We've been asked to supply the joint drives for a light rehabilitation exoskeleton. A regional health authority buys the exos by tender, and our customer builds them. He needs compact quasi-direct-drive actuators in a larger and a smaller size, about 1,500 of each a year. The tender scores performance and weight above price, so this is a premium product. Clinic technicians must be able to swap a unit with hand tools and no soldering. With the power off, a patient must be able to move the joint.

The larger one gives 2.5 N m continuously at 240 rpm, 7.5 N m for a second, and 320 rpm unloaded. The smaller gives 1.8 N m at 260 rpm, 5.5 N m for a second, and 330 rpm. That's about 115 W at the two shafts. The customer's three-phase drive runs on 24 V, gives up to 15 A rms, and needs the rotor's angle from standstill and the winding temperature. Keep backlash under 10 arcmin. The larger output must stand a static push of 840 N into the unit. Leads apart, they must fit circles of 80 and 70 mm and be at most 25 mm thick, and one of each must weigh under 400 g. They work indoors, dry, at 25 °C, under the customer's vented guard.

His metal brackets exist and shed heat at about 2 K/W. They have bores of 51.6 and 44.4 mm, with four M2.5 bolts on 56.4 mm and three M3 on 50 mm. They also have key slots, dowel holes in the larger and four M2 threads on 50.7 mm in the smaller, placed as on his drawing. His links have an 8 mm spigot and six screws: M2.5 on 15 mm, M2 on 12 mm. The larger guard needs four M2.5 threads. Leave a place on the motor side for his own brake or encoder. We have turning, milling, grinding and assembly here, and the usual suppliers for castings, sheet metal, gears, mouldings, heat treatment, plating, windings and electronics.

## Design

## What the joint asks of the motor

The large unit sets most sizes. Its rated shaft power is 2.5 N m × 25.1 rad/s = 63 W, and the small one's is 1.8 × 27.2 = 49 W. Free movement without power rules out a holding brake and high gearing. The 25 mm thickness decides where the gears go.

| Choice | Alternative at the brief's limits | Why it loses |
|---|---|---|
| One planetary stage, 8:1 and 6:1 | No gears: gap radius 32 mm, 14 mm long | Peak needs 7.5/(2π × 0.032² × 0.014) = 83 kPa of shear in the air gap. The geared motor needs 63 kPa, and its teeth already saturate |
| The same | Two stages, 36:1 | The same rotor feels (36/8)² = 20 times as heavy at the joint |
| Rotor inside the stator | Rotor outside, magnets at about 22 mm radius instead of 15.3 | A ring of equal section has (22/15.3)³ = 3 times the inertia, and the coils lose their direct way out for heat |
| Gears inside the rotor | Gears under the rotor | 14.0 mm of ring gear + 10.85 mm of magnets = 24.85 mm, before hub and cover |

The rotor is therefore a cup hung from a hub on top. It turns the sun. The ring gear stands fixed inside the cup, and the planet carrier is the output underneath.

## A motor wound for 24 V

24 V gives 24/√6 = 9.8 V rms a phase. The large stator has 28 teeth and 30 poles, the small one 26 and 28. Neither tooth count divides by three, so spare coils lie in parallel pairs to keep the phases alike. Coils have 20 turns of 0.5 mm wire or 19 of 0.45 mm. Air gaps are 0.25 and 0.20 mm.

| Estimate | Large | Small |
|---|---|---|
| Current, rated / peak | 2.9 / 11.4 A | 3.3 / 13.3 A |
| Voltage at the rated point, warm | 9.4 V | 7.4 V |
| Copper loss, cold | 3 × 2.9² × 0.53 = 13 W | 3 × 3.3² × 0.52 = 17 W |
| Total loss, warm | 18 W | 24 W |

Heat leaves through yoke, cage and flange, at an estimated 1.3 K/W, and then the bracket. The windings settle at 25 + 18 × 3.3 = 84 °C and 25 + 24 × 3.3 = 104 °C. A thermistor between two coils lets the drive cut back from 120 °C. The brackets reach 25 + 18 × 2 = 61 °C and 25 + 24 × 2 = 73 °C, which can burn skin. The customer's vented guards must cover them too, and the heat under the guards has to be tested.

## Gears that fit inside the cup

Module is 0.3. The large set has 11, 33 and 77 teeth, and 1 + 77/11 = 8. The small has 14, 28 and 70, and 1 + 70/14 = 6. Profile shifts of 0.4 and 0.2 keep both suns free of undercut.

At peak the large sun takes 7.5/8 = 0.94 N m, or 0.94/(3 × 0.00165) = 190 N a planet. Contact pressure is about 1,850 MPa at the sun, so sun and planets are case-hardened. At the ring it is about 700 MPa for a second; tempered 42CrMo4 stands about 750 MPa lastingly.

Each planet runs on nine loose needles. Backlash at the pin circle is 0.012 mm from the meshes plus 0.004 mm in the needles. That gives 0.016/6.6 = 8.3 arcmin, and 0.016/6.3 = 8.7 arcmin in the small unit.

The pins pass about half the torque, 3.75 N m, to the back plate. Its three M2 screws hold only about 2 N m by friction. A 2.98 mm tenon round each screw therefore sits in a reamed socket, and retaining compound fills the play.

## From the output to the bracket

Two thin bearings, 20 × 25 × 4 (small: 16 × 22 × 4), sit one at each end of the ring gear's teeth. A ground shim takes out their play. The rotor runs in a 3 × 6 bearing in the carrier and a floating 5 × 8 bearing in the back plate.

A push of 840 N passes through the lower bearing and shim into the ring gear, and pulls on seven M1.6 screws: 120 N each, or 120/1.27 = 94 MPa. The lower bearing is too weak for that: 8 N m of tilt over 16 mm makes its static rating about 500 N, and a pure push on so thin a bearing should stay below a quarter of it, 125 N. A thrust washer must carry the push past its balls. The rear cover's floor is the other hard place. Its load is 840/(2π × 15) = 8.9 N/mm over a 9.5 mm span. With both edges held, the moment is 42 N mm/mm, and a 0.9 mm seat would see 6 × 42/0.9² = 311 MPa before holes are counted. The large unit's seat is therefore 1.5 mm thick. The added 0.6 mm reaches down into the bracket's bore and ends 1.1 mm short of the output face, so it costs no height.

Feet on both covers, and studs and bushes on the large one, find the brackets' slots and holes. Four M2 screws run down through the small unit into its bracket's threads.

## Materials and processes at 1,500 a year

Quantities suit bar stock and CNC work. Only the laminations, the insulator and the lead clip earn a die or mould.

| Pieces | Material | Process and what it asks |
|---|---|---|
| Base flange, orange ring | 6061 | Turned; flange then milled and tapped |
| Rear cover, cage | 7075 | Turned and milled; the large cage has 19 unevenly spaced windows |
| Laminations, 27 and 28 | M270-35A | Stamped, 0.175 mm corners, baked into a stack |
| Insulator | PPS-GF40 | Moulded; 0.8 mm rim for the melt to run round |
| Coils | Copper | Wound by hand |
| Back iron | S235 | Turned; carries the magnets' flux |
| Rotor cover; index tab | DC01; 304 | Laser-cut from 0.3 mm sheet |
| Sun, planets | 16MnCr5 | Hobbed, case-hardened, ground |
| Ring gear | 42CrMo4 | Turned, broached; bore open at both ends |
| Hub, carrier, back plate, shim | 42CrMo4 | Turned; milled, reamed or ground where needed |
| Posts, bushes, spacers, pilot rings | 303 | Turned |
| Lead clip | Acetal | Moulded |
| Encoder board | FR4 | Board line |

Bearings, needles, pins, magnets, screws and plugs are bought.

## Reading the rotor with both shaft ends taken

The link uses one end of the axis and the customer's brake or encoder the other: six M2.5 holes in the hub, with a pilot bore. The magnets therefore reach 0.8 mm below the back iron, where two Hall sensors read their ends as sine and cosine.

Three phase leads and the thermistor's wires leave through a slot in the cage, inside a silicone sleeve under a screwed clip. Phase leads end in a three-pole plug. Sensor and thermistor wires share a six-pole plug.

## Putting it together and swapping it

1. Bake, coat and wind the stator.
2. Try the shim with the bare back plate, then close the gear stage and screw it to the rear cover.
3. Slide the orange ring on the cage, shrink the flange on after it, and bond the stator in.
4. Draw out the winding's ends, splice on the leads and screw on the cover.
5. Lower the rotor in with a press, against the magnets' pull. Lock it with a screw through the output's 8 mm bore.

Bonds and shrink fits make the inside a factory job. The clinic undoes the guard, the bracket bolts, six link screws and two plugs.

## Check against the brief

- **Continuous torque and speed:** to be tested. The large unit has only 0.4 V to spare. The motor constants ask for 2.5/(8 × 0.102) = 3.1 A and 1.8/(6 × 0.088) = 3.4 A before gear friction, so its voltage and both units' heat must be worked out again.
- **Shaft power:** 63 + 49 = 112 W, 3 W short of 115. With losses the supply gives about 154 W.
- **Peak torque:** missed by the small unit until its rotor angle is mended, and to be tested on the large one. With warm windings, resistance leaves voltage for only about 70 rpm (large) and 25 rpm (small). That second also heats the small winding by about 40 K, from 104 to 144 °C, so the 120 °C cut-back must be set to allow it.
- **Unloaded speed, 320 and 330 rpm:** to be tested; the drive sets the limit.
- **Drive current:** 13.3 A estimated against 15 A, given a true rotor angle; to be tested.
- **Rotor angle:** missed by the small unit at peak, and to be tested on the large one. It is available from standstill, but an estimated 19 and 28 electrical degrees off at peak. cos 28° = 0.88, so the small unit may lose 12 % of its torque there. Making that up takes 13.3/0.88 = 15.1 A, more than the drive gives. Its stator must sit higher round longer magnets, to take the coils' field away from the Hall sensors; how far has to be worked out, and it costs height. The joint's own zero must be found at start-up or by the customer's sensor.
- **Winding temperature:** met, by the thermistor.
- **Backlash:** to be tested; 8.3 and 8.7 arcmin by calculation. Gears must be picked in sets and every unit tested.
- **840 N push:** missed by the lower bearing, 840 N against 125, until it has its thrust washer; the cover is to be tested. With screw holes and the wire window, a 0.9 mm seat would see roughly 430 MPa, too near 7075's yield of about 500 for a joint that carries a patient. The 1.5 mm seat sees 430 × (0.9/1.5)² = 155 MPa. The cover is still 7075, because 6061 yields at about 275 MPa, only 275/155 = 1.8 times this rough figure. Lasting thrust should stay below a quarter of the load.
- **Size:** met as drawn; the small unit's thickness must be checked again once its magnets' length is known. Lead-clip screws included, the units fit circles of 70 and 63 mm, and are 22.5 and 20.5 mm thick as drawn. The small one has 25 − 20.5 = 4.5 mm to spare for longer magnets.
- **Mass:** 333 g by design, about 360 g estimated with leads and plugs; to be weighed with the small unit's longer magnets, which add to it.
- **Moving without power:** no brake and low gearing; back-drive torque to be tested.
- **Brackets:** bolt circles of 56.4, 50 and 50.7 mm met. The bellies are drawn at the bores' own 51.6 and 44.4 mm and need a sliding fit; feet, studs and bushes must be compared with his drawing.
- **Links, guard threads, place for a brake or encoder, tool-only swap:** met: 8 mm bore, six M2.5 on 15 mm or M2 on 12 mm; four M2.5 posts; six hub holes; screws and plugs only.
- **Cost:** not costed. Hand winding 54 coils a pair is the price of full slots; 81,000 coils a year still need a quote.

The windings are open, so the units depend on the guard and a dry room.

The model that follows lacks the small unit's higher stator and longer magnets, and they hold up its release. The large unit's thrust washer isn't in the model either, and holds up that one's.

design.py (build123d, millimetres) builds the pieces and their assembly, and ends with product, the parts list, where each made piece names the folder of its shop programs. Its other words: bodies: what moves as one, the first standing still; joins: how the copies of a body hold; joints: a tree, each at 0 in the pose drawn; couples: gears, screws, belts and cables; cables: drawn only; order: each copy with the way it comes from, and how far; show: about six seconds of the product at work; stands: false if it is held, hung or bolted down; mounted: what a wall, door or bench holds; part_of: the larger machine; yearly: how many are made in a year; spec: the ratings, loads, sizes and flows of such a product; drives: what moves each axis; tools: tool points with their payload; tolerances: datums, sizes and fits that matter, by piece. Part 1 of 2:

FILE: design.py
"""Flat quasi-direct-drive joint actuators, 55 mm (6:1) and 62 mm (8:1), side by side, each on its output face.

The stator is bonded in a windowed cage, and its teeth point inward. The rotor is a cup that hangs from the six-hole hub on top.
It turns the sun; three planets roll in the fixed ring gear inside the cup, and their carrier is the output flange in the rear cover.
Round pieces lie about their unit's axis, with z = 0 at the output face. Sections are (radius, z, chamfer).
"""

from math import acos, cos, degrees, pi, radians, sin, tan

from build123d import *


# Fits, on the radius
PRESS, FIRM, SHRINK = 0.015, 0.02, 0.045  # at the rotor hub's ground spigot, at a knurl, at the base flange
SUN_PRESS = 0.0075
SEAT = 0.002  # in the output bearings' inner rings, js5: thin rings bear no more
CLOSE = 0.01  # slid in by hand: the bearings' outer rings, the planet pins' free ends, the carrier's tenons, the rotor's journal
SLIP = 0.02  # slid on or bonded
STATOR_GAP = 0.05  # bonded in the cage's bore, which closes as the flange is shrunk on
EDGE, LEAD_IN = 0.2, 0.3
ROOM = 0.3  # between what turns and what stands

# Cage and base
WINDOW_CORNER, WINDOW_EDGE = 0.5, 0.3
WINDOW_STEP = (1.3, 0.8)  # the corner that a stepped window leaves standing
TOP_HOLE_DEPTH, SPOT_HOLE_D, VENT_D = 1.6, 0.8, 1.0
TOP_POCKET, TOP_NOTCH, MARK_DEPTH, MARK_CORNER, SEAM = (1.3, 2.4), (1.3, 1.5), 0.4, 0.4, 0.25  # radial, along the ring
STACK_LEDGE = 0.45
KEY_PIN, KEY_SLOT, KEY_DEPTH = (1.5, 5.0), 1.6, 0.45  # one pin clocks flange, cage and stator
PAD_ROOT, RIM_EDGE, RUN_OUT = 2.4, 0.15, 20.8  # radius in which a pad rises from the rim; the rim's broken edge; length of a flat
TAB_GAP = 0.2
SPACER_D, SPACER_H, POST_SCREW_L = 4.3, 2.5, 10
# Steps (diameter, height) from the seat on; the knurled shank
POSTS = {"Threaded post": ([(SPACER_D, SPACER_H), (3.8, 2.0)], (2.2, 4.0), 2.5, 3.0),
         "Side post": ([(3.8, 2.3)], (3.4, 2.5), 2.5, None),
         "Screw bush": ([(SPACER_D, 2.0)], (3.0, 1.0), 2.0, None)}
STUD, STUD_R, STUD_PROUD = (2.0, 4.0), 28.0, 2.2
M1_PILOT, M1_CLEAR, M16_CLEAR, M2_CLEAR, M3_CLEAR = 0.9, 1.1, 1.8, 2.2, 3.2  # the M1 screws form their own thread
PILLAR_SINKS, COVER_SINK = {1.6: 3.7, 2.0: 4.5}, 2.8  # for ISO 7046 heads, and the thin cover's low JCIS 10-70 heads
SIDE_SCREW_D, SIDE_SINK, DOG_D, DOG_L, DOG_HOLE = 2.5, 3.0, 1.5, 0.75, 1.6
MOUNT_THREAD, MOUNT_DEPTH, MOUNT_CLEAR, MOUNT_R = 2.5, 4.2, 2.7, 28.2  # blind from behind, on the large size

# Motor: three phases in star, one coil on each tooth. Where a phase has a coil to spare, two opposite coils lie in parallel and count
# as one, so that the phases are alike within 2 % and 1.4 electrical degrees.
# 24 V gives 9.8 V rms a phase. Currents are rms, and volts are for the warm winding:
#   large 0.102 N m/A, 0.53 ohm cold; 2.5 N m at 240 rpm takes 2.9 A and 9.4 V; 7.5 N m takes 11.4 A and 7.6 V; the drive limits it to 320 rpm
#   small 0.088 N m/A, 0.52 ohm cold; 1.8 N m at 260 rpm takes 3.3 A and 7.4 V; 5.5 N m takes 13.3 A and 9.3 V; the drive limits it to 330 rpm
# The rated loss is 14 and 17 W cold, and 18 and 24 W with warm copper and the iron's share. It leaves by yoke, cage and flange (1.3 K/W):
# at 25 C on a bracket of 2 K/W the windings settle at 85 and 104 C. Peak torque is for 1 s. The drive reads a thermistor, and cuts back from 120 C.
LAMINATION = 0.35
SHOE, PUNCH_CORNER = 0.5, 0.175
EPOXY, ENAMEL = 0.08, 0.025  # the slot coat; the wire's enamel, on its diameter
WIRE_GAP, WIRE_TAIL = 0.02, 0.5
WINDING_START = 6  # the coil of the winding that sits on the tooth by the leads
CHEEK, INNER_CHEEK, OUTER_CHEEK = 0.65, (2.8, -0.1, 1.2), (3.2, 0.25, 1.0)  # the inner one's thickness; width, height over the coil's top, corner radius
RIM_WIDTH, RIM_HEIGHT = 0.8, 0.8  # of the insulator; the least wall that carries the glass-filled melt round
GATE_FLAT = 0.16  # four flats on the rim keep the gates' vestiges off the cage
CORE_RECESS, BRIDGE = 2.0, 0.5  # where its cores stop short, and the depth of what spans the gap
THERMISTOR = (0.8, 2.0)
MAGNET_SHARE, MAGNET_OVERHANG, BACK_IRON, IRON_COLLAR, IRON_LIP = 0.9, 0.3, 1.0, 0.3, 0.5
MAGNET_TAIL = 0.8  # the magnets reach past the back iron's end, down to the Hall sensors

# Planetary stage
MODULE, PRESSURE_ANGLE, BACKLASH = 0.3, 20, 0.012  # in each mesh; with the needles' play 8.3 arcmin at the large output, 8.7 at the small
TIP_RELIEF = 0.06  # keeps the ring's tips out of the planets' root fillets
OVERRUN = 0.3  # of hob and broach, past each face
PLANETS, PLANET_WIDTH, PLANET_PLAY = 3, 5.0, 0.05
PIN_D, PIN_L, PIN_GRIP, PIN_HOLE_DEPTH, PIN_EDGE, PIN_STOP_D = 2.0, 10.0, 1.6, 2.1, 0.25, 1.6
SHIM_D, SHIM, NEEDLES, NEEDLE_D = 5.0, 0.2, 9, 1.0
PIN_OVER, NEEDLE_PLAY = 0.006, 0.004  # the pin is m6, and tight in an H7 hole; the needles' grade is picked for this play
PLANET_BORE = PIN_D + PIN_OVER + 2 * NEEDLE_D + NEEDLE_PLAY
SHOULDER, PRELOAD_SHIM, PLATE = 0.6, 0.3, 3.5
TENON, TENON_EDGE, SOCKET_DEPTH = 1.0, 0.15, 1.5  # a round tenon about each pillar's screw, and its reamed socket in the back plate
TENON_POSITION = 0.02  # tolerance zone of both
RING_FLANGE, RING_SCREWS = 1.3, range(45, 360, 45)  # degrees from the leads' way out
SUN_SHAFT_R, SQUARE, SQUARE_R, SQUARE_L = 1.5, 2.3, 1.45, 2.4  # the shank ends in a square: across flats, its corners' radius, length
SUN_THREAD, SUN_THREAD_DEPTH, SUN_WASHER = 1.6, 3.4, (1.7, 4, 0.3)
SUN_BEARING, SUN_FLANGE = (3, 6, 2.5), (7.2, 0.6)  # MF63ZZ: bore, outside, width; flange across, thick
ROTOR_BEARING, ROTOR_FLOAT = (5, 8, 2.5), 0.15  # MR85ZZ; it floats on its journal, and the sun's bearing locates the rotor
# The output bearings stand back to back, 16 mm apart between their load centres: about 8 N m of tilt at their static rating
ET2216, ET2520 = (16, 22, 4), (20, 25, 4)
OUTPUT_HOLES, OUTPUT_PILOT = 6, 8.0

# Rotor hub and rotor cover
HUB_HOLES, HUB_THREAD, HUB_THREAD_DEPTH, HUB_EDGE, HUB_WALL = 6, 2.5, 3.2, 0.75, 0.7
PILOT_RING_WALL = 0.5
ROTOR_COVER, COVER_SCREWS, COVER_HOLE_DEPTH, COVER_SEAM = 0.3, 14, 1.7, 0.15
INDEX_TAB, INDEX_TAB_ARC, INDEX_SCREW = (12.9, 13.7, 14.6), 18, 12  # radii of its inside, hole and outside; which screw holds it

# Sensor and leads. The board's x runs outward from the ring gear's flat
BOARD, BOARD_SIZE, BOARD_CORNER, BOARD_GAP, BOARD_SCREWS = 0.6, (5.3, 12.4), 1.0, 0.2, [(1.3, -4.9), (1.3, 4.9)]
HALL_SENSORS = [(0.9, -2.25), (0.9, 2.25)]  # under the magnets' inner edge; at peak the coils' field still puts the angle an estimated 19 (large) and 28 (small) electrical degrees off; one and a half poles apart: sine and cosine
WIRE_WINDOW, WIRE_CHANNEL, POCKET_CORNER, POTTED_LENGTH, POTTED_DEPTH = (4.6, 6.0), 3.4, 1.2, 3.0, 0.9
WIRE_PADS_X, WIRE_PAD_PITCH, SENSOR_WIRES, SENSOR_WIRE_D, WIRE_PITCH = 4.05, 1.0, 4, 0.5, 0.75
LEAD_D, TAIL_D = 0.9, 0.7  # a phase lead; a winding's end in its sleeving
PHASE_SIDES, THERMISTOR_SIDES = (-0.4, 0.5, 1.4), (-1.65, -1.15)  # where they lie in the sleeve
SLEEVE, SLEEVE_WALL, LEAD_SLOT, LEAD_BEND = (4.7, 1.6), 0.35, (4.8, 1.6), 2.7
CLIP, CLIP_GROOVE, CLIP_SCREW_PITCH = (12.2, 4.0, 3.0), (5.0, 1.45), 8.4  # it squeezes the sleeve's walls by a fifth, and not the leads
PHASE_PLUG, SENSOR_PLUG, SENSOR_POLES, SENSOR_PITCH = (9.0, 13.6, 5.2), (5.3, 7.0, 3.6), 6, 1.0  # along the leads, across, high
PLUG_DISTANCE, SENSOR_PLUG_SIDE = 14.0, -12.0


class Unit:
    """What follows from a size's own numbers."""

    def __init__(self):
        self.home = Location((*self.at, 0))
        # Levels, from the rear cover's floor up
        self.floor_top = self.belly_z + self.floor
        self.ring_z = self.floor_top - BOARD
        self.ring_flange_top = self.ring_z + RING_FLANGE
        self.lower_bearing_z = self.ring_z + 0.2
        self.shim_z = self.lower_bearing_z + self.bearing[2]
        self.carrier_z = self.shim_z + PRELOAD_SHIM
        self.planet_z = self.carrier_z + SHIM + PLANET_PLAY
        self.plate_z = self.planet_z + PLANET_WIDTH + PLANET_PLAY + SHIM
        self.plate_top, self.tenon_top = self.plate_z + PLATE, self.plate_z + TENON
        self.ring_top = self.plate_z + self.bearing[2]
        self.pin_z = self.carrier_z - PIN_GRIP
        self.sun_bearing_z = self.carrier_z - SUN_BEARING[2]
        self.rotor_bearing_z = self.plate_z + 0.4
        self.hub_z = self.ring_top + SHOULDER + ROOM
        self.hub_floor = self.plate_top + ROOM + HUB_WALL
        self.sun_z, self.sun_top = self.sun_bearing_z + 0.1, self.hub_floor - 0.1
        self.iron_top = self.deck - ROTOR_COVER
        self.magnet_z = self.ring_flange_top + ROOM
        self.iron_z = self.magnet_z + MAGNET_TAIL
        self.stack_z = self.iron_z + MAGNET_OVERHANG
        self.stack_top = self.stack_z + self.laminations * LAMINATION
        self.magnet_top = self.stack_top + MAGNET_OVERHANG
        self.cage_bottom = min(self.stack_z - 0.6, self.flange_z - 0.7)
        self.lead_z = self.stack_top + LEAD_SLOT[1] / 2 + 0.8
        # Radii, from the gears out
        self.sun, self.planet, self.ring = self.teeth
        self.pin_r = MODULE * (self.sun + self.planet) / 2
        self.sun_tip, self.planet_tip = tip_radius(self.sun, self.shift), tip_radius(self.planet, -self.shift)
        self.planet_room = self.planet_tip + 0.2
        self.ring_bore_r = MODULE * (self.ring / 2 - 1 - self.shift) + TIP_RELIEF
        self.spigot_r = self.bearing[0] / 2 + SEAT
        self.shoulder_r = self.bearing[0] / 2 + SHOULDER
        self.pillar_r, self.pillar_inner_r = self.bearing[0] / 2 - 0.1, self.pin_r * 0.6
        self.tenon_r = self.socket_d / 2 - CLOSE
        self.board_r = self.ring_r + 0.1
        self.magnet_r = self.stator_r - self.air_gap
        self.iron_r = self.magnet_r - self.magnet - SLIP
        self.iron_bore_r = self.iron_r - BACK_IRON
        self.lip_r = self.iron_bore_r - IRON_LIP
        self.cover_screw_r = (self.hub_r + 0.05 + self.head_r) / 2
        self.shoe_r = self.stator_r + SHOE
        self.rim_r = self.slot_r + RIM_WIDTH
        self.yoke_r = self.cage_bore_r - STATOR_GAP
        self.ledge_r = self.cage_bore_r - STACK_LEDGE
        self.cover_r = self.flange_r + self.cover_proud
        self.flat_r = rim_radius(self, self.rear) - 0.7  # seat of the lead clip
        # A coil: its two layers' distances from the tooth's middle, and the level at which its half-round heads begin
        self.wire_pitch = self.wire + ENAMEL
        self.layers = [self.tooth / 2 + EPOXY + self.wire_pitch / 2 + k * (self.wire + WIRE_GAP) for k in range(2)]
        self.coil_half = self.layers[1] + self.wire / 2
        self.head_z = self.coil_top - self.coil_half
        # Angles
        self.slots = len(self.winding)
        self.slot_pitch = 360 / self.slots
        self.tooth_angles = around(self.slots, self.tooth_angle)
        self.key_angle = self.tooth_angles[self.key_tooth]
        self.lead_slot = self.tooth_angles[self.lead_tooth] + self.slot_pitch / 2  # the stator's slot behind the leads' way out
        self.thermistor_slot = self.lead_slot - 2 * self.slot_pitch
        self.magnet_arc = MAGNET_SHARE * 360 / self.poles
        meshes = self.sun + self.ring  # a planet fits in at so many places round the sun
        self.planet_angles = [self.hub_angle + round(k * meshes / PLANETS) * 360 / meshes for k in range(PLANETS)]
        self.pillar_angles = [(a + b) / 2 for a, b in zip(self.planet_angles, [*self.planet_angles[1:], self.hub_angle + 360])]


def around(count, first=0):
    return [first + k * 360 / count for k in range(count)]


def polar(r, angle):
    return r * cos(radians(angle)), r * sin(radians(angle))


def tip_radius(teeth, shift):
    return MODULE * (teeth / 2 + 1 + shift)


def rim_radius(s, angle):
    return s.pad_r if any((angle - start) % 360 < end - start for start, end in s.pads) else s.flange_r


class Large(Unit):
    name, at, length, grams = "Large", (39.8, 0), 22.5, 193
    rated, peak, no_load_rpm = 2.5, 7.5, 320
    # Base: pads, tabs and feet run from one angle to another, tabs and feet to a level
    flange_r, pad_r, cover_proud, foot_r = 30.9, 32.1, 0.1, 29.2
    cover_z, flange_z, flange_top = 3.2, 4.2, 9.8
    pads, cover_pads, run_outs = [(-141, -122), (-67, -50), (39, 58), (113, 130)], [], ()
    tabs = [(-115, -87, 5.7), (-87, -70, 4.7), (-44, 2, 5.8), (68, 112, 5.7), (164, 198, 5.8), (198, 215, 4.7)]
    feet = [(-115, -109, 1.7), (-28, -22, 1.7), (97, 103, 1.7), (150, 156, 1.7)]
    post_r, posts, threaded_posts, bushes = 28.7, (-131, 49), (-61, 119), (-131, 49)
    side_post_r, side_posts, studs = 28.45, (-8, 170), (-73, 107)
    hole_r, cover_screws, m3_holes = 28.8, (-180, -144, -95, -18, 34, 93, 140), ()
    mounts = (-123, -49, 57, 131)
    side_screws, side_screw_z, side_screw_l = (-55.5, 42, 124.5), 7.4, 6
    belly_r, belly_z, belly_edge, floor = 25.8, 1.1, 0, 2.1  # the floor leaves 1.5 under the ring gear, for the push of 840 N
    # Cage and orange ring. Windows are (angle, width), each with its like opposite; the leads leave in place of one
    cage_r, cage_bore_r, cage_z, cage_top, orange_r, orange_hole, seam = 26.25, 23.55, 12.5, 20.9, 26.5, None, None
    skirt_r, register_r = 25.85, 24.45
    bore_edge = EDGE
    windows = [(-101, 7.6), (-80, 7.8), (-56, 5.8), (-41, 4.7), (-25.5, 6.0), (-9, 5.4), (10, 8.4), (30, 5.6), (44, 3.5), (59, 6.8)]
    window_z, window_top, stepped, rear, vents, vent_z = 13.3, 18.7, (-80,), 79, (-68.5, 111.5), 19.6
    top_holes = (-172, -153, -128, -109, -90, -72, -50, -28, -5, 11, 32, 53, 72, 91, 108, 131, 142, 153, 171)
    top_hole_d, spot_holes, top_pockets, top_notches = 1.6, (), (22,), (-18,)
    # Hub
    hub_r, hub_bore_r, hub_circle, hub_angle, pilot_ring_h = 13.8, 6.7, 20, -92, 1.7
    deck, head_r, cover_screw_angle, cover_seam = 20.3, 15.7, -88, -96
    # Stator
    tooth_angle, stator_r, slot_r, coil_top, wire, turns = -96.5, 16.1, 22.25, 20.2, 0.5, 20
    winding, parallel = "AaAaACcCcCBbBbaAaAacCcCBbBbB", {2: 16}  # lower case: connected the other way round
    laminations, tooth, slot_mouth, key_tooth, lead_tooth = 27, 1.4, 1.2, 9, 13
    # Rotor and gears
    poles, air_gap, magnet = 30, 0.25, 1.05
    teeth, shift, bearing = (11, 33, 77), 0.4, ET2520
    ring_r, ring_screw_r, ring_flange_r = 13.55, 15.0, 16.3
    pillar_screw_r, pillar_thread, socket_d = 7.9, 2.0, 3.0
    output_circle, output_thread, output_depth = 15, 2.5, 5.0


class Small(Unit):
    name, at, length, grams = "Small", (-23.9, -3), 20.5, 140
    rated, peak, no_load_rpm = 1.8, 5.5, 330
    # Base
    flange_r, pad_r, cover_proud, foot_r = 26.5, 27.4, 0.1, 26.6
    cover_z, flange_z, flange_top = 3.8, 4.6, 9.3
    pads = cover_pads = [(-76, 266)]
    run_outs = (-91,)  # a flat by which the rim runs smoothly into its one relief
    tabs = [(-142.5, -129, 6.7), (-98.5, -96, 6.3), (-96, -77, 5.5), (-40, -23, 6.4), (60, 77, 6.4), (185, 197, 6.4)]
    feet = [(-142.5, -139.5, 3.2), (-40, -34, 2.2), (60, 68, 2.2), (142, 150, 2.2)]
    post_r, posts, threaded_posts, bushes = 25.35, (-65, -12, 52, 135), (), ()
    side_post_r, side_posts, studs = None, (), ()
    hole_r, cover_screws, m3_holes = 25.0, (-139, -44, 15, 82, 157), (-110, 40, 179)
    mounts = ()
    side_screws, side_screw_z, side_screw_l = (-120, 31, 124), 7.1, 5
    belly_r, belly_z, belly_edge, floor = 22.2, 0.2, 1.3, 1.5
    # Cage and orange ring
    cage_r, cage_bore_r, cage_z, cage_top, orange_r, orange_hole, seam = 23.0, 20.7, 11.7, 18.5, 23.15, (-126.5, 1.0), (-126, -1.6)
    skirt_r, register_r = 22.7, 21.3
    bore_edge = LEAD_IN
    windows = [(-102, 7.6), (-80, 6.0), (-57, 4.4), (-45, 1.8), (-32, 5.6), (-1, 8.2), (21.5, 3.4), (38, 5.0), (54, 2.4)]
    window_z, window_top, stepped, rear, vents, vent_z = 12.3, 16.6, (), 100, (-67, 113), 17.5
    top_holes = (-170, -151, -119, -106, -71, -46, -24, -4, 14, 30, 40, 59, 79, 101, 153, 171)
    top_hole_d, spot_holes, top_pockets, top_notches = 1.4, (-89, 123), (-37, 133), (140,)
    # Hub
    hub_r, hub_bore_r, hub_circle, hub_angle, pilot_ring_h = 12.05, 5.95, 17.2, -90, 1.5
    deck, head_r, cover_screw_angle, cover_seam = 18.4, 13.9, -80, None
    # Stator
    tooth_angle, stator_r, slot_r, coil_top, wire, turns = -87, 14.3, 19.7, 18.1, 0.45, 19
    winding, parallel = "AaAacCcCcbBbBAaAacCcCBbBbB", {5: 18, 11: 24}
    laminations, tooth, slot_mouth, key_tooth, lead_tooth = 28, 1.5, 1.1, 8, 13
    # Rotor and gears
    poles, air_gap, magnet = 28, 0.2, 1.1
    teeth, shift, bearing = (14, 28, 70), 0.2, ET2216
    ring_r, ring_screw_r, ring_flange_r = 11.8, 13.2, 14.5
    pillar_screw_r, pillar_thread, socket_d = 6.2, 1.6, 2.5
    output_circle, output_thread, output_depth = 12, 2.0, 4.0


LARGE, SMALL = SIZES = Large(), Small()
BOTTOM = (Align.CENTER, Align.CENTER, Align.MIN)


# ---- Sketches

def corners(section):
    """A section's points, with each chamfer opened into two."""
    points = []
    for before, here, after in zip(section[-1:] + section[:-1], section, section[1:] + section[:1]):
        at = Vector(*here[:2])
        ends = [at + (Vector(*p[:2]) - at).normalized() * here[2] for p in (before, after)] if len(here) > 2 else [at]
        points += [(p.X, p.Y) for p in ends]
    return points


def half_section(section):
    with BuildSketch(Plane.XZ) as sketch:
        Polygon(*corners(section), align=None)
    return sketch.sketch


def plain_ring(inner, outer, low, high, edge=EDGE):
    return [(inner, high, edge), (outer, high, edge), (outer, low, edge), (inner, low, edge)]


def sector(inner, outer, start, end, z):
    with BuildSketch(Plane.XY.offset(z)) as sketch:
        with BuildLine():
            CenterArc((0, 0), inner, start, end - start)
            CenterArc((0, 0), outer, start, end - start)
            Line(polar(inner, start), polar(outer, start))
            Line(polar(inner, end), polar(outer, end))
        make_face()
    return sketch.sketch


def facing(angle, r, z):
    """A plane that looks outward from the axis; its x runs counter-clockwise and its y up."""
    return Plane((*polar(r, angle), z), x_dir=(*polar(1, angle + 90), 0), z_dir=(*polar(1, angle), 0))


def on_circle(r, angles, z):
    return [(*polar(r, angle), z) for angle in angles]


def from_underneath(places):
    return [Location(place, (180, 0, 0)) for place in places]


def flank(teeth, shift, inner, outer, thinning, steps=2):
    """Half of an involute tooth, root to tip: (radius, degrees from the tooth's middle)."""
    angle, pitch = radians(PRESSURE_ANGLE), MODULE * teeth / 2
    base = pitch * cos(angle)
    involute = lambda a: tan(a) - a
    half = (MODULE * (pi / 2 + 2 * shift * tan(angle)) - thinning) / (2 * pitch) + involute(angle)
    start = max(base, inner)
    radii = ([inner] if inner < base else []) + [start + (outer - start) * k / steps for k in range(steps + 1)]
    return [(r, degrees(half - involute(acos(min(base / r, 1))))) for r in radii]


def outer_flank(teeth, shift):
    tip = tip_radius(teeth, shift)
    return flank(teeth, shift, tip - 2.25 * MODULE, tip, BACKLASH / 2)


def ring_flank(s, steps=2):
    """The ring gear's gaps are the teeth of its broach."""
    return flank(s.ring, -s.shift, s.ring_bore_r, tip_radius(s.ring, -s.shift) + 0.25 * MODULE, -BACKLASH / 2, steps)


def toothed(teeth, side, z, first=0):
    with BuildSketch(Plane.XY.offset(z)) as sketch:
        with BuildLine():
            for angle in around(teeth, first):
                rising, falling = ([polar(r, angle + way * a) for r, a in side] for way in (-1, 1))
                for points in (rising, falling):
                    ThreePointArc(*points[-3:])
                    if len(points) > 3:
                        Line(*points[:2])
                ThreePointArc(rising[-1], polar(side[-1][0], angle), falling[-1])
                ThreePointArc(falling[0], polar(side[0][0], angle + 180 / teeth), polar(side[0][0], angle + 360 / teeth - side[0][1]))
        make_face()
    return sketch.sketch


# ---- Base

def reliefs(s, r, pads):
    """Arcs (radius, from, to) along which a circle of PAD_ROOT runs to leave the rim at r between the pads."""
    path = r + PAD_ROOT
    lead = degrees(acos((path**2 + s.pad_r**2 - PAD_ROOT**2) / (2 * path * s.pad_r)))
    arcs = [(a[1], b[0] + 360 * (b[0] < a[1])) for a, b in zip(pads, pads[1:] + pads[:1])]
    return [(path, min(start + lead, (start + end) / 2 - 0.1), max(end - lead, (start + end) / 2 + 0.1)) for start, end in arcs]


def rim_scrap(s, r, pads):
    """What is cut off a round blank: the reliefs, the run-outs, and the flat for the lead clip."""
    with BuildSketch() as sketch:
        for path, start, end in reliefs(s, r, pads):
            SlotArc(Edge.make_circle(path, start_angle=start, end_angle=end), 2 * PAD_ROOT)
        for flat, angle, length in [(s.flat_r, s.rear, CLIP[0] + 4), *((r - 0.05, angle, RUN_OUT) for angle in s.run_outs)]:
            with PolarLocations(flat + PAD_ROOT, 1, angle):
                Rectangle(2 * PAD_ROOT, length)
    return sketch.sketch


def notches(s):
    """The flange's notches (from, to, roof), one over each run of the rear cover's tabs."""
    runs = []
    for start, end, top in s.tabs:
        runs.append((runs.pop()[0], end, roof) if runs and runs[-1][1] == start else (start, end, roof := top))
    gap = degrees(TAB_GAP / s.flange_r)
    return [(start - gap, end + gap, roof) for start, end, roof in runs]


def clip_screw_planes(s, r):
    return [facing(s.rear, r, s.side_screw_z).location * Pos(x, 0) for x in (-CLIP_SCREW_PITCH / 2, CLIP_SCREW_PITCH / 2)]


def base_flange_section(s):
    return [(s.skirt_r - SHRINK, s.flange_top, EDGE), (s.pad_r, s.flange_top), (s.pad_r, s.flange_z), (s.skirt_r - SHRINK, s.flange_z)]


def flange_threads(s):
    """(thread, places) of the through threads: the cover's screws, and the small size's mounting holes."""
    return [(thread, on_circle(s.hole_r, angles, s.flange_top)) for thread, angles in ((1.6, s.cover_screws), (3.0, s.m3_holes)) if angles]


def flange_holes(s):
    """Plain holes for the screws in the spacers, and for the threaded posts' shanks."""
    return on_circle(s.post_r, s.posts + s.threaded_posts, s.flange_top)


def side_post_seat():
    """Diameter and depth of the hole for a side post's shank."""
    d, length = POSTS["Side post"][1]
    return d, length + 0.5


def make_base_flange(s):
    with BuildPart() as flange:
        revolve(half_section(base_flange_section(s)), Axis.Z)
        extrude(rim_scrap(s, s.flange_r, s.pads), s.length, mode=Mode.SUBTRACT)
        chamfer(flange.faces().sort_by(Axis.Z)[-1].outer_wire().edges(), RIM_EDGE)
        for start, end, roof in notches(s):
            extrude(sector(s.cage_bore_r, s.pad_r + 1, start, end, 0), roof, (0, 0, 1), mode=Mode.SUBTRACT)
        with Locations(flange_holes(s)):
            Hole(M2_CLEAR / 2)
        for place in on_circle(s.side_post_r, s.side_posts, s.flange_top):
            with Locations(place):
                Hole(side_post_seat()[0] / 2, side_post_seat()[1])
        for place in from_underneath(on_circle(MOUNT_R, s.mounts, s.flange_z)):
            with Locations(place):
                Hole(MOUNT_THREAD / 2, MOUNT_DEPTH)
        for thread, places in flange_threads(s):
            with Locations(places):
                CounterSinkHole(thread / 2, thread / 2 + 0.15, counter_sink_angle=90)
        with Locations([facing(angle, rim_radius(s, angle), s.side_screw_z) for angle in s.side_screws]):
            CounterSinkHole(SIDE_SCREW_D / 2, SIDE_SINK / 2, s.pad_r - s.cage_bore_r, 90)
        with Locations(facing(s.key_angle, s.pad_r, s.side_screw_z)):
            Hole(KEY_PIN[0] / 2, s.pad_r - s.cage_bore_r)
        with Locations(clip_screw_planes(s, s.cage_bore_r)):  # M1.6
            Cylinder(0.8, s.pad_r, align=BOTTOM, mode=Mode.SUBTRACT)
    return flange.part


def rear_cover_section(s):
    """Rim plate, and the shallow floor with its seats for cage and ring gear."""
    outer, register, seat, opening = s.pad_r if s.cover_pads else s.cover_r, s.register_r + CLOSE, s.ring_flange_r + CLOSE, s.shoulder_r + ROOM
    return [(outer, s.flange_z), (register, s.flange_z, EDGE), (register, s.floor_top), (seat, s.floor_top, EDGE), (seat, s.ring_z),
            (opening, s.ring_z), (opening, s.belly_z, EDGE), (s.belly_r, s.belly_z, s.belly_edge) if s.belly_edge else (s.belly_r, s.belly_z),
            (s.belly_r, s.cover_z), (outer, s.cover_z)]


def by_the_board(s, spots, z):
    """Places that are given from the middle of the board's inner edge."""
    return [tuple(Vector(s.board_r + x, y, z).rotate(Axis.Z, s.rear)) for x, y in spots]


def board_pocket():
    """It opens into the ring gear's seat."""
    with BuildSketch() as sketch, Locations((BOARD_SIZE[0] + BOARD_GAP, 0)):
        RectangleRounded(BOARD_SIZE[0] + BOARD_GAP + POCKET_CORNER, BOARD_SIZE[1] + 2 * BOARD_GAP, POCKET_CORNER, align=(Align.MAX, Align.CENTER))
    return sketch.sketch


def wire_way(length):
    """The window under the board's pads, and so much of the channel that leads the wires out."""
    with BuildSketch() as sketch, Locations((BOARD_SIZE[0] + BOARD_GAP, 0)):
        RectangleRounded(*WIRE_WINDOW, POCKET_CORNER, align=(Align.MAX, Align.CENTER))
        if length:
            Rectangle(length, WIRE_CHANNEL, align=(Align.MIN, Align.CENTER))
    return sketch.sketch


def cover_holes(s):
    """(what, diameter, places) of the plain holes in the rim."""
    holes = [("the M2 screws", M2_CLEAR, s.post_r, [angle for angle in s.posts if angle not in s.bushes]),
             ("the bushes' collars", POSTS["Screw bush"][1][0], s.post_r, s.bushes),
             ("the bracket's M3 screws", M3_CLEAR, s.hole_r, s.m3_holes), ("the bracket's M2.5 screws", MOUNT_CLEAR, MOUNT_R, s.mounts)]
    return [(what, d, on_circle(r, angles, s.flange_top)) for what, d, r, angles in holes if angles]


def ring_screw_places(s, z):
    return on_circle(s.ring_screw_r, [s.rear + angle for angle in RING_SCREWS], z)


def make_rear_cover(s):
    outer, at_board = rear_cover_section(s)[0][0], Rot(Z=s.rear) * Pos(s.board_r, 0, s.ring_z)
    with BuildPart() as cover:
        revolve(half_section(rear_cover_section(s)), Axis.Z)
        for start, end, top in s.tabs:
            extrude(sector(s.skirt_r + TAB_GAP, outer, start, end, s.flange_z), top - s.flange_z, (0, 0, 1))
        for start, end, sole in s.feet:
            extrude(sector(s.foot_r, outer, start, end, sole), s.cover_z - sole, (0, 0, 1))
        extrude(rim_scrap(s, s.cover_r, s.cover_pads), s.length, mode=Mode.SUBTRACT)
        for _, d, places in cover_holes(s):
            with Locations(places):
                Hole(d / 2)
        for place in on_circle(STUD_R, s.studs, s.flange_top):
            with Locations(place):
                Hole(STUD[0] / 2)
        with Locations(from_underneath(on_circle(s.hole_r, s.cover_screws, s.cover_z) + ring_screw_places(s, s.belly_z))):
            CounterSinkHole(M16_CLEAR / 2, COVER_SINK / 2, counter_sink_angle=90)
        extrude(at_board * board_pocket(), BOARD, (0, 0, 1), mode=Mode.SUBTRACT)
        extrude(at_board * wire_way(s.belly_r - s.board_r), s.floor, (0, 0, -1), mode=Mode.SUBTRACT)
        with Locations(by_the_board(s, BOARD_SCREWS, s.ring_z)):
            Hole(M1_PILOT / 2)
    return cover.part


def orange_ring_section(s):
    inner = s.skirt_r + SLIP
    return [(inner, s.cage_z, 0.1), (s.orange_r, s.cage_z, 0.15), (s.orange_r, s.flange_top), (inner, s.flange_top)]


def make_orange_ring(s):
    """Sets the cage's height over the flange."""
    with BuildPart() as ring:
        revolve(half_section(orange_ring_section(s)), Axis.Z)
        if s.orange_hole:
            with Locations(facing(s.orange_hole[0], s.orange_r, (s.flange_top + s.cage_z) / 2)):
                Hole(s.orange_hole[1] / 2, 1)
    return ring.part


def post_spacer_section():
    return [(M2_CLEAR / 2, SPACER_H), (SPACER_D / 2, SPACER_H, EDGE), (SPACER_D / 2, 0, EDGE), (M2_CLEAR / 2, 0)]


def make_post_spacer():
    """Stands under a screw's head."""
    with BuildPart() as spacer:
        revolve(half_section(post_spacer_section()), Axis.Z)
    return spacer.part


def post_section(name):
    """The seat is at z = 0, and the shank points down."""
    steps, (shank_d, shank_l), _, _ = POSTS[name]
    section, z = [(0, -shank_l), (shank_d / 2 + FIRM, -shank_l, LEAD_IN), (shank_d / 2 + FIRM, 0)], 0
    for d, height in steps:
        section += [(d / 2, z), (d / 2, z + height, 0.1 if len(steps) > 1 and not z else EDGE)]
        z += height
    return [*section, (0, z)]


def make_post(name):
    """Pressed in by its knurled shank. The posts take the host's guard, and a bush is the nut of a screw and a dowel for the bracket."""
    section, (_, _, thread, depth) = post_section(name), POSTS[name]
    with BuildPart() as post:
        revolve(half_section(section), Axis.Z)
        with Locations((0, 0, section[-1][1])):
            CounterSinkHole(thread / 2, thread / 2 + 0.1, depth, 90)
    return post.part


def make_lead_clip():
    with BuildPart() as clip:
        Box(*CLIP, align=BOTTOM)
        Box(CLIP_GROOVE[0], CLIP[1], CLIP_GROOVE[1], align=BOTTOM, mode=Mode.SUBTRACT)
        with GridLocations(CLIP_SCREW_PITCH, 0, 2, 1):
            Hole(M16_CLEAR / 2)
    return clip.part


def lead_way(s):
    """(radius, z) of the sleeve's middle: in the cage's slot, where its bend begins and ends, and its end under the clip."""
    r = s.flat_r + SLEEVE[1] / 2
    return [(s.cage_bore_r + 0.4, s.lead_z), (r - LEAD_BEND, s.lead_z), (r, s.lead_z - LEAD_BEND), (r, s.side_screw_z - CLIP[1] / 2 - 0.5)]


def make_lead_sleeve(s):
    """Silicone tube, pressed flat: it lines the cage's slot, covers the splices, and pads the leads under the clip."""
    way = lead_way(s)
    with BuildPart() as sleeve:
        with BuildLine(Plane.XZ) as path:
            Line(*way[:2])
            TangentArc(*way[1:3], tangent=(1, 0))
            Line(*way[2:])
        with BuildSketch(facing(0, *way[0])):
            SlotOverall(*SLEEVE)
            SlotOverall(*(size - 2 * SLEEVE_WALL for size in SLEEVE), mode=Mode.SUBTRACT)
        sweep(path=path.wire())
    return sleeve.part


def make_wire_potting():
    """Silicone in the floor's window and channel: it shuts them, and takes the pull of the sensor's wires off their pads."""
    with BuildPart() as potting:
        extrude(wire_way(POTTED_LENGTH), POTTED_DEPTH, (0, 0, -1))
        with Locations((WIRE_PADS_X - 1, 0, -SENSOR_WIRE_D)):  # room for the wires
            Box(BOARD_SIZE[0] + POTTED_LENGTH, SENSOR_WIRES * WIRE_PITCH, SENSOR_WIRE_D, align=(Align.MIN, Align.CENTER, Align.MIN), mode=Mode.SUBTRACT)
    return potting.part


# ---- Cage

def cage_section(s):
    """The skirt runs down inside the orange ring and the flange, and its register centres the rear cover. The stator stands on
    the ledge."""
    skirt_z = s.flange_z + 0.2
    return [(s.cage_bore_r, s.cage_top, s.bore_edge), (s.cage_r, s.cage_top, EDGE), (s.cage_r, s.cage_z), (s.skirt_r, s.cage_z),
            (s.skirt_r, skirt_z, EDGE), (s.register_r, skirt_z), (s.register_r, s.cage_bottom, EDGE), (s.ledge_r, s.cage_bottom),
            (s.ledge_r, s.stack_z), (s.cage_bore_r, s.stack_z)]


def window_outline(s, angle, width, corner=WINDOW_CORNER):
    side, top, (across, down) = width / 2, (s.window_top - s.window_z) / 2, WINDOW_STEP
    step = [(side, top - down), (side - across, top - down), (side - across - down, top)] if angle in s.stepped else [(side, top)]
    with BuildSketch() as sketch:
        Polygon((-side, top), (-side, -top), (side, -top), *step, align=None)
        fillet(sketch.vertices(), corner)
    return sketch.sketch


def window_floor(s, width):
    """How near the axis a cut of that width goes to be through the wall."""
    return (s.cage_bore_r**2 - (width / 2) ** 2) ** 0.5 - 0.05


def top_marks(s):
    """Outlines of the shallow pockets in the cage's top, and of the notches in its edge."""
    with BuildSketch(Plane.XY.offset(s.cage_top)) as sketch:
        for angle in s.top_pockets:
            with PolarLocations((s.cage_bore_r + s.cage_r) / 2, 1, angle):
                RectangleRounded(*TOP_POCKET, MARK_CORNER)
        for angle in s.top_notches:
            with PolarLocations(s.cage_r, 1, angle):
                RectangleRounded(2 * TOP_NOTCH[0], TOP_NOTCH[1], MARK_CORNER)
    return sketch.sketch


def seam_way(s):
    """The seam crosses the top, and runs down the outside to a window."""
    angle, side = s.seam
    outside = (s.cage_r**2 - side**2) ** 0.5
    return [Vector(x, side, z).rotate(Axis.Z, angle) for x, z in ((s.ledge_r, s.cage_top), (outside, s.cage_top), (outside, s.window_top - 0.5))]


def top_holes(s):
    """(diameter, places) of the blind holes in the top."""
    return [(d, on_circle((s.cage_bore_r + s.cage_r) / 2, angles, s.cage_top))
            for d, angles in ((s.top_hole_d, s.top_holes), (SPOT_HOLE_D, s.spot_holes)) if angles]


def make_cage(s):
    with BuildPart() as cage:
        revolve(half_section(cage_section(s)), Axis.Z)
        for angle, width in s.windows:
            places = [place for place in around(2, angle) if place != s.rear]
            with BuildSketch([facing(place, window_floor(s, width), (s.window_z + s.window_top) / 2) for place in places]):
                add(window_outline(s, angle, width))
        extrude(amount=s.pad_r - s.stator_r, mode=Mode.SUBTRACT)
        band = cage.faces().filter_by(GeomType.CYLINDER).filter_by(lambda face: face.radius == s.cage_r).sort_by(SortBy.AREA)[-1]
        chamfer([edge for edge in band.edges().filter_by_position(Axis.Z, s.window_z - 0.01, s.window_top + 0.01)
                 if not all(abs(v.Y) < 1e-6 for v in edge.vertices())], WINDOW_EDGE)
        with BuildSketch(facing(s.rear, window_floor(s, LEAD_SLOT[0]), s.lead_z)):  # for the lead sleeve
            SlotOverall(*LEAD_SLOT)
        extrude(amount=s.pad_r - s.stator_r, mode=Mode.SUBTRACT)
        with PolarLocations(s.cage_bore_r, 1, s.key_angle):  # slides over the flange's key pin
            Box(s.cage_r / 2, KEY_SLOT, s.side_screw_z + KEY_SLOT / 2, align=BOTTOM, mode=Mode.SUBTRACT)
        for d, places in top_holes(s):
            with Locations(places):
                CounterSinkHole(d / 2, d / 2 + EDGE, TOP_HOLE_DEPTH, 90)
        extrude(top_marks(s), -MARK_DEPTH, mode=Mode.SUBTRACT)
        with Locations([facing(angle, s.cage_r, s.vent_z) for angle in s.vents]):
            Hole(VENT_D / 2, s.cage_r - s.ledge_r)
        with Locations([facing(angle, s.skirt_r, s.side_screw_z) for angle in s.side_screws]):  # for the dog points
            Hole(DOG_HOLE / 2, DOG_L)
        if s.seam:
            way = seam_way(s)
            for start, end in zip(way, way[1:]):
                with BuildSketch(Plane(start, x_dir=(*polar(1, s.seam[0] + 90), 0), z_dir=end - start)):
                    RegularPolygon(SEAM, 4)
                extrude(amount=(end - start).length, mode=Mode.SUBTRACT)
    return cage.part


# ---- Stator

def shoe_half(s):
    return s.stator_r * sin(pi / s.slots) - s.slot_mouth / 2


def lamination_teeth(s):
    """Corners of the teeth, counter-clockwise. The slot's floor lies square to each tooth, so that its coil fills it to the end."""
    half, horn = s.tooth / 2, shoe_half(s)
    side = [(s.slot_r, s.coil_half), (s.slot_r, half), (s.shoe_r, half), (s.shoe_r, horn), ((s.stator_r**2 - horn**2) ** 0.5, horn)]
    tooth = [(x, -y) for x, y in side] + side[::-1]
    return [[Vector(x, y).rotate(Axis.Z, angle) for x, y in tooth] for angle in s.tooth_angles]


def lamination_blank(s):
    with BuildSketch() as sketch:
        Circle(s.yoke_r)
        with PolarLocations(s.yoke_r, 1, s.key_angle):  # keyway, behind a tooth
            RectangleRounded(2 * KEY_DEPTH, KEY_SLOT, PUNCH_CORNER, mode=Mode.SUBTRACT)
    return sketch.sketch


def make_lamination(s, thick=LAMINATION):
    teeth = lamination_teeth(s)
    with BuildPart() as lamination:
        with BuildSketch(mode=Mode.PRIVATE) as bore:
            with BuildLine():
                for tooth, following in zip(teeth, teeth[1:] + teeth[:1]):
                    Polyline(*tooth[:5])
                    RadiusArc(tooth[4], tooth[5], -s.stator_r)
                    Polyline(*tooth[5:], following[0])
            make_face()
            fillet([v for v in bore.vertices() if Vector(v).length < Vector(s.slot_r, s.tooth).length], PUNCH_CORNER)
        with BuildSketch():
            add(lamination_blank(s))
            add(bore.sketch, mode=Mode.SUBTRACT)
        extrude(amount=thick)
    return lamination.part


def make_slot_coat(s):
    """Epoxy powder, fused on the slots' walls and under the teeth before they are wound, good for 500 V."""
    with BuildPart() as coat:
        with BuildSketch(Plane.XY.offset(s.stack_z - EPOXY)):
            Circle(s.slot_r + 0.3)
            RegularPolygon(s.slot_r - EPOXY, s.slots, major_radius=False, rotation=s.tooth_angle + s.slot_pitch / 2, mode=Mode.SUBTRACT)
            with PolarLocations(s.shoe_r - 0.1, s.slots, s.tooth_angle):
                Rectangle(s.slot_r - s.shoe_r + 0.2, s.tooth + 2 * EPOXY, align=(Align.MIN, Align.CENTER))
                Rectangle(0.1 + EPOXY, 2 * (shoe_half(s) - PUNCH_CORNER) - 0.05, align=(Align.MIN, Align.CENTER))
        extrude(amount=s.stack_top - s.stack_z + EPOXY)
        with Locations((0, 0, s.stack_z)):
            add(make_lamination(s, s.stack_top - s.stack_z), mode=Mode.SUBTRACT)
    return coat.part


def cheek_outline(s, size, low):
    width, high, corner = size[0], s.coil_top + size[1], size[2]
    with BuildSketch() as sketch:
        Polygon((-width / 2, low), (width / 2, low), (width / 2, high), (-width / 2, high), align=None)
        fillet(sketch.vertices().group_by(Axis.Y)[-1], corner)
    return sketch.sketch


def make_insulator(s):
    """Lies on the stack. On each tooth a core with a half-round bridge carries the coil's head between two cheeks, and a thin rim
    ties the outer cheeks together."""
    half, start, end = s.tooth / 2 + EPOXY, s.shoe_r + EPOXY, s.slot_r - EPOXY
    at = lambda r: [facing(angle, r, 0) for angle in s.tooth_angles]
    with BuildPart() as insulator:
        with BuildSketch(at(start - CHEEK)):
            add(cheek_outline(s, INNER_CHEEK, s.magnet_top + ROOM))
        extrude(amount=CHEEK)
        with BuildSketch(at(s.stator_r + 0.1)), Locations((0, s.stack_top)):
            Rectangle(2 * half, s.head_z - s.stack_top, align=(Align.CENTER, Align.MIN))
        extrude(amount=end - CORE_RECESS - s.stator_r - 0.1)
        with BuildSketch(at(start)):
            with BuildLine():
                ThreePointArc((half, s.head_z), (0, s.head_z + half), (-half, s.head_z))
                Polyline((-half, s.head_z), (-half, s.head_z - BRIDGE), (half, s.head_z - BRIDGE), (half, s.head_z))
            make_face()
        extrude(amount=end - start)
        with BuildSketch(at(end)):
            add(cheek_outline(s, OUTER_CHEEK, s.head_z))
        extrude(amount=RIM_WIDTH)
        with BuildSketch(Plane.XY.offset(s.coil_top - RIM_HEIGHT)):
            Circle(s.rim_r)
            Circle(s.rim_r - RIM_WIDTH, mode=Mode.SUBTRACT)
        extrude(amount=RIM_HEIGHT)
        with BuildSketch([facing(angle, s.rim_r - GATE_FLAT, s.coil_top) for angle in around(4)]):
            Rectangle(s.rim_r, s.length)
        extrude(amount=RIM_WIDTH, mode=Mode.SUBTRACT)
    return insulator.part


def coil_legs(s):
    """Where the wire runs up and down beside a tooth on +x, leg by leg: one layer goes in toward the shoe, and the second comes back."""
    outer, inner = s.slot_r - EPOXY - s.wire_pitch / 2, s.shoe_r + EPOXY + s.wire_pitch / 2
    places = [outer + (inner - outer) * k / (s.turns - 1) for k in range(s.turns)]
    legs = [(x, s.layers[0]) for x in places] + [(x, s.layers[1]) for x in places[::-1]]
    return [(x, y * (-1) ** (k + 1)) for k, (x, y) in enumerate(legs)]


def make_coil(s):
    """One wire, wound by hand round an iron tooth and the insulator on it. It goes in through the slot's mouth; once the coil meets
    its neighbour, the last turns are threaded through the slot from its ends."""
    legs, low, high = coil_legs(s), s.stack_z, s.head_z
    with BuildPart() as coil:
        with BuildLine() as path:
            for k, leg in enumerate(legs):
                Line((*leg, low - WIRE_TAIL * (k in (0, len(legs) - 1))), (*leg, high))
            for k, (leg, following) in enumerate(zip(legs, legs[1:])):
                z, way = (low, -1) if k % 2 else (high, 1)
                TangentArc((*leg, z), (*following, z), tangent=(0, 0, way))
        with BuildSketch(Plane((*legs[0], low - WIRE_TAIL))):
            Circle(s.wire / 2)
        sweep(path=path.wire())
    return coil.part


def thermistor_r(s):
    """How far out the gap between two coils takes the bead."""
    return (s.coil_half + THERMISTOR[0] / 2) / sin(pi / s.slots)


# ---- Rotor

def square_z(s):
    """Where the hub's round seat for the sun ends, and its square hole begins."""
    return s.sun_top - SQUARE_L + 0.4


def rotor_hub_section(s):
    """The flange takes the host's brake disc or encoder. Its spigot."""
    spigot, seat, pot_r, pot_z = s.lip_r + PRESS, s.hub_bore_r - 0.2, s.hub_bore_r + HUB_WALL, s.hub_floor - HUB_WALL
    journal, shoulder_z = ROTOR_BEARING[0] / 2 - CLOSE, s.rotor_bearing_z + ROTOR_BEARING[2] + ROTOR_FLOAT
    sun_seat, pilot, step, ring_top = SUN_SHAFT_R - SUN_PRESS, SQUARE / 2 - 0.025, square_z(s), s.hub_floor + s.pilot_ring_h
    return [(s.hub_bore_r, s.length, HUB_EDGE), (s.hub_r, s.length, HUB_EDGE), (s.hub_r, s.iron_top), (spigot, s.iron_top),
            (spigot, s.hub_z, LEAD_IN), (pot_r, s.hub_z), (pot_r, pot_z, EDGE), (journal + 0.4, pot_z), (journal + 0.4, shoulder_z),
            (journal, shoulder_z), (journal, s.plate_z, EDGE), (sun_seat, s.plate_z, 0.15), (sun_seat, step), (pilot, step),
            (pilot, s.hub_floor), (seat, s.hub_floor), (seat, ring_top), (s.hub_bore_r, ring_top + 0.2)]


def square_hole():
    with BuildSketch() as sketch:
        Rectangle(SQUARE - 2 * SUN_PRESS, SQUARE - 2 * SUN_PRESS)
        Circle(SQUARE_R + SLIP, mode=Mode.INTERSECT)
    return sketch.sketch


def hub_hole_places(s):
    return on_circle(s.hub_circle / 2, around(HUB_HOLES), s.length)


def make_rotor_hub(s):
    """The sun's shank is tight in it over its whole length: the round seat centres it, and the square drives it without play."""
    with BuildPart() as hub:
        revolve(half_section(rotor_hub_section(s)), Axis.Z)
        with Locations(hub_hole_places(s)):
            CounterSinkHole(HUB_THREAD / 2, HUB_THREAD / 2 + 0.1, HUB_THREAD_DEPTH, 90)
        extrude(square_hole(), s.length, mode=Mode.SUBTRACT)
    return hub.part


def pilot_ring_section(s):
    seat = s.hub_bore_r - 0.2
    return plain_ring(seat - PILOT_RING_WALL, seat - SLIP, s.hub_floor, s.hub_floor + s.pilot_ring_h, 0.1)

def make_pilot_ring(s):
    """Centres what the host screws on the hub: an H7 bore of 12 or 10.5."""
    with BuildPart() as ring:
        revolve(half_section(pilot_ring_section(s)), Axis.Z)
    return ring.part


def back_iron_section(s):
    """A tube round the ring gear. The magnets are set against its collar in a comb, and its head sits on the hub."""
    collar = s.iron_r + IRON_COLLAR
    return [(s.lip_r, s.iron_top, EDGE), (s.head_r, s.iron_top, 0.1), (s.head_r, s.hub_z, 0.1), (collar, s.hub_z), (collar, s.magnet_top),
            (s.iron_r, s.magnet_top), (s.iron_r, s.iron_z, 0.1), (s.iron_bore_r, s.iron_z, EDGE), (s.iron_bore_r, s.hub_z), (s.lip_r, s.hub_z)]


def cover_screw_places(s, z):
    return on_circle(s.cover_screw_r, around(COVER_SCREWS, s.cover_screw_angle), z)


def make_back_iron(s):
    with BuildPart() as iron:
        revolve(half_section(back_iron_section(s)), Axis.Z)
        with Locations(cover_screw_places(s, s.iron_top)):
            Hole(M1_PILOT / 2, COVER_HOLE_DEPTH)
    return iron.part


def make_magnet(s):
    with BuildPart() as magnet:
        extrude(sector(s.magnet_r - s.magnet, s.magnet_r, -s.magnet_arc / 2, s.magnet_arc / 2, 0), s.magnet_top - s.magnet_z, (0, 0, 1))
    return magnet.part


def rotor_cover_radii(s):
    return s.hub_r + 0.05, s.head_r


def make_rotor_cover(s):
    """Covers the joint of hub and back iron; its screws take the weights that balance the rotor."""
    inner, outer = rotor_cover_radii(s)
    with BuildPart() as cover:
        with BuildSketch():
            Circle(outer)
            Circle(inner, mode=Mode.SUBTRACT)
            with Locations(cover_screw_places(s, 0)):
                Circle(M1_CLEAR / 2, mode=Mode.SUBTRACT)
            if s.cover_seam:
                with PolarLocations(outer, 1, s.cover_seam):
                    Rectangle(outer, COVER_SEAM, mode=Mode.SUBTRACT)
        extrude(amount=ROTOR_COVER)
    return cover.part


def make_index_tab():
    """A bright balance weight on the rotor cover, which also marks the first pole. Its hole is the origin."""
    inner, middle, outer = INDEX_TAB
    with BuildPart() as tab:
        with BuildSketch():
            with Locations((-middle, 0)):
                add(sector(inner, outer, -INDEX_TAB_ARC / 2, INDEX_TAB_ARC / 2, 0))
            Circle(M1_CLEAR / 2, mode=Mode.SUBTRACT)
        extrude(amount=ROTOR_COVER)
    return tab.part


# ---- Planetary stage

def sun_section(s):
    """The square's corners pass through the hub's round seat, so that it finds its hole before the press begins."""
    step = s.sun_top - SQUARE_L
    return [(0, s.sun_z), (SUN_SHAFT_R, s.sun_z, EDGE), (SUN_SHAFT_R, s.carrier_z), (s.sun_tip, s.carrier_z, EDGE), (s.sun_tip, s.plate_z),
            (SUN_SHAFT_R, s.plate_z), (SUN_SHAFT_R, step - 0.1), (SQUARE_R, step), (SQUARE_R, s.sun_top, 0.35), (0, s.sun_top)]


def tooth_ends(tip, z, way):
    """What a lead-in takes off the teeth at the face z, which looks up (1) or down (-1)."""
    return half_section([(tip - 2 * EDGE, z + way * EDGE), (tip + EDGE, z + way * EDGE), (tip + EDGE, z - 2 * way * EDGE)])


def make_sun(s):
    with BuildPart() as sun:
        revolve(half_section([p for p in sun_section(s) if p[0] <= SUN_SHAFT_R]), Axis.Z)
        with BuildSketch(Plane.XY.offset(s.carrier_z - OVERRUN)):  # the gaps run out on the shank
            Circle(s.sun_tip + 1)
            add(toothed(s.sun, outer_flank(s.sun, s.shift), 0), mode=Mode.SUBTRACT)
        extrude(amount=s.plate_z - s.carrier_z + 2 * OVERRUN, mode=Mode.SUBTRACT)
        extrude(toothed(s.sun, outer_flank(s.sun, s.shift), s.carrier_z), s.plate_z - s.carrier_z, (0, 0, 1))
        revolve(tooth_ends(s.sun_tip, s.carrier_z, -1), Axis.Z, mode=Mode.SUBTRACT)
        with Locations((0, 0, s.sun_top - SQUARE_L + 0.1)), PolarLocations(SQUARE, 4):  # flats of the square
            Box(SQUARE, 2 * SQUARE, SQUARE_L, align=BOTTOM, mode=Mode.SUBTRACT)
        with Locations(from_underneath([(0, 0, s.sun_z)])):
            Hole(SUN_THREAD / 2, SUN_THREAD_DEPTH)
    return sun.part


def make_planet(s):
    with BuildPart() as planet:
        extrude(toothed(s.planet, outer_flank(s.planet, -s.shift), 0), PLANET_WIDTH, (0, 0, 1))
        with Locations((0, 0, PLANET_WIDTH)):
            Hole(PLANET_BORE / 2)
        chamfer(planet.edges().filter_by(GeomType.CIRCLE).filter_by(lambda edge: edge.is_closed), 0.1)
        for z, way in ((0, -1), (PLANET_WIDTH, 1)):
            revolve(tooth_ends(s.planet_tip, z, way), Axis.Z, mode=Mode.SUBTRACT)
    return planet.part


def ring_gear_section(s):
    """An output bearing sits at each end of its teeth, and its flange is screwed to the rear cover's floor."""
    seat = s.bearing[1] / 2 + CLOSE
    return [(seat, s.ring_top, EDGE), (s.ring_r, s.ring_top, EDGE), (s.ring_r, s.ring_flange_top), (s.ring_flange_r, s.ring_flange_top),
            (s.ring_flange_r, s.ring_z, 0.1), (seat, s.ring_z, EDGE), (seat, s.carrier_z), (s.ring_bore_r, s.carrier_z),
            (s.ring_bore_r, s.plate_z, 0.1), (seat, s.plate_z)]


def ring_gap_angle(s):
    """A tooth of the ring points at the first planet, or a gap if the planet's number of teeth is odd."""
    return s.planet_angles[0] + 180 / s.ring * (s.planet % 2 == 0)


def make_ring_gear(s):
    with BuildPart() as ring:
        revolve(half_section(ring_gear_section(s)), Axis.Z)
        extrude(toothed(s.ring, ring_flank(s), 0, ring_gap_angle(s)), s.length, (0, 0, 1), mode=Mode.SUBTRACT)
        with PolarLocations(s.ring_r + 0.05, 1, s.rear):  # flat beside the encoder board
            Box(s.ring_r, 2 * s.ring_r, s.length, align=(Align.MIN, Align.CENTER, Align.MIN), mode=Mode.SUBTRACT)
        with Locations(from_underneath(ring_screw_places(s, s.ring_z))):  # M1.6
            CounterSinkHole(0.8, 0.8 + EDGE, counter_sink_angle=90)
    return ring.part


def carrier_section(s):
    """Output flange, bearing spigot, and the stock of the pillars. The bore, 8 H7, centres the driven link."""
    seat = SUN_BEARING[1] / 2 + CLOSE
    return [(OUTPUT_PILOT / 2, 0, LEAD_IN), (s.shoulder_r, 0, EDGE), (s.shoulder_r, s.lower_bearing_z), (s.spigot_r, s.lower_bearing_z),
            (s.spigot_r, s.carrier_z - EDGE), (s.pillar_r, s.carrier_z), (s.pillar_r, s.plate_z, EDGE), (s.pillar_inner_r, s.plate_z),
            (s.pillar_inner_r, s.carrier_z), (seat, s.carrier_z), (seat, s.sun_bearing_z + SUN_FLANGE[1], 0.1),
            (OUTPUT_PILOT / 2, s.sun_bearing_z + SUN_FLANGE[1])]


def output_hole_places(s):
    return on_circle(s.output_circle / 2, around(OUTPUT_HOLES, s.planet_angles[0] + 180 / OUTPUT_HOLES), 0)


def make_carrier(s):
    """The tenons on its pillars take the back plate's share of the torque, and keep the planet pins upright."""
    with BuildPart() as carrier:
        revolve(half_section(carrier_section(s)), Axis.Z)
        with Locations(on_circle(s.pillar_screw_r, s.pillar_angles, s.plate_z)):
            Cylinder(s.tenon_r, TENON, align=BOTTOM)
        chamfer(carrier.edges().group_by(Axis.Z)[-1], TENON_EDGE)
        with Locations(from_underneath(output_hole_places(s))):
            CounterSinkHole(s.output_thread / 2, s.output_thread / 2 + 0.1, s.output_depth, 90)
        with Locations(on_circle(s.pin_r, s.planet_angles, s.carrier_z)):
            Cylinder(s.planet_room, s.length, align=BOTTOM, mode=Mode.SUBTRACT)
            CounterSinkHole(PIN_D / 2 + CLOSE, PIN_D / 2 + EDGE, PIN_HOLE_DEPTH, 90)
        with Locations(from_underneath(on_circle(s.pillar_screw_r, s.pillar_angles, 0))):
            CounterSinkHole(s.pillar_thread / 2 + 0.1, PILLAR_SINKS[s.pillar_thread] / 2, counter_sink_angle=90)
    return carrier.part


def preload_shim_section(s):
    inner, outer = s.ring_bore_r - 0.05, s.bearing[1] / 2 - SLIP
    return [(inner, s.carrier_z), (outer, s.carrier_z), (outer, s.shim_z), (inner, s.shim_z)]


def make_preload_shim(s):
    """Lies on the lower bearing's outer ring, and takes the play out of both output bearings. It is ground in steps of 0.01,
    and tried with the bare back plate, which slides in and out by hand, before planets and adhesive go in."""
    with BuildPart() as shim:
        revolve(half_section(preload_shim_section(s)), Axis.Z)
    return shim.part


def back_plate_section(s):
    seat, rim_top, dish = ROTOR_BEARING[1] / 2 + CLOSE, s.ring_top + SHOULDER, s.bearing[0] / 2 - SHOULDER
    return [(seat - 0.6, s.plate_z), (s.spigot_r, s.plate_z, LEAD_IN), (s.spigot_r, s.ring_top), (s.shoulder_r, s.ring_top), (s.shoulder_r, rim_top),
            (dish, rim_top), (dish, s.plate_top), (seat, s.plate_top, EDGE), (seat, s.rotor_bearing_z), (seat - 0.6, s.rotor_bearing_z)]


def pin_stop_z(s):
    """The step that a planet pin's chamfer is pressed against."""
    return s.pin_z + PIN_L - PIN_EDGE + (PIN_D - PIN_STOP_D) / 2


def make_back_plate(s):
    with BuildPart() as plate:
        revolve(half_section(back_plate_section(s)), Axis.Z)
        with Locations(from_underneath(on_circle(s.pin_r, s.planet_angles, s.plate_z))):
            CounterBoreHole(PIN_STOP_D / 2, PIN_D / 2, pin_stop_z(s) - s.plate_z)
        with Locations(from_underneath(on_circle(s.pillar_screw_r, s.pillar_angles, s.plate_z))):
            CounterBoreHole(s.pillar_thread / 2, s.socket_d / 2, SOCKET_DEPTH)
    return plate.part


def make_sensor_board():
    with BuildPart() as board:
        with BuildSketch():
            RectangleRounded(*BOARD_SIZE, BOARD_CORNER, align=(Align.MIN, Align.CENTER))
            with Locations(BOARD_SCREWS):
                Circle(M1_CLEAR / 2, mode=Mode.SUBTRACT)
        extrude(amount=BOARD)
    return board.part


# ---- Bought pieces

def make_washer(bore, outside, thick):
    with BuildPart() as washer:
        Cylinder(outside / 2, thick, align=BOTTOM)
        Hole(bore / 2)
    return washer.part


def make_inner_ring(bore, outside, width):
    with BuildPart() as ring:
        revolve(half_section(plain_ring(bore / 2, (bore + 0.24 * (outside - bore)) / 2, 0, width, 0.08)), Axis.Z)
    return ring.part
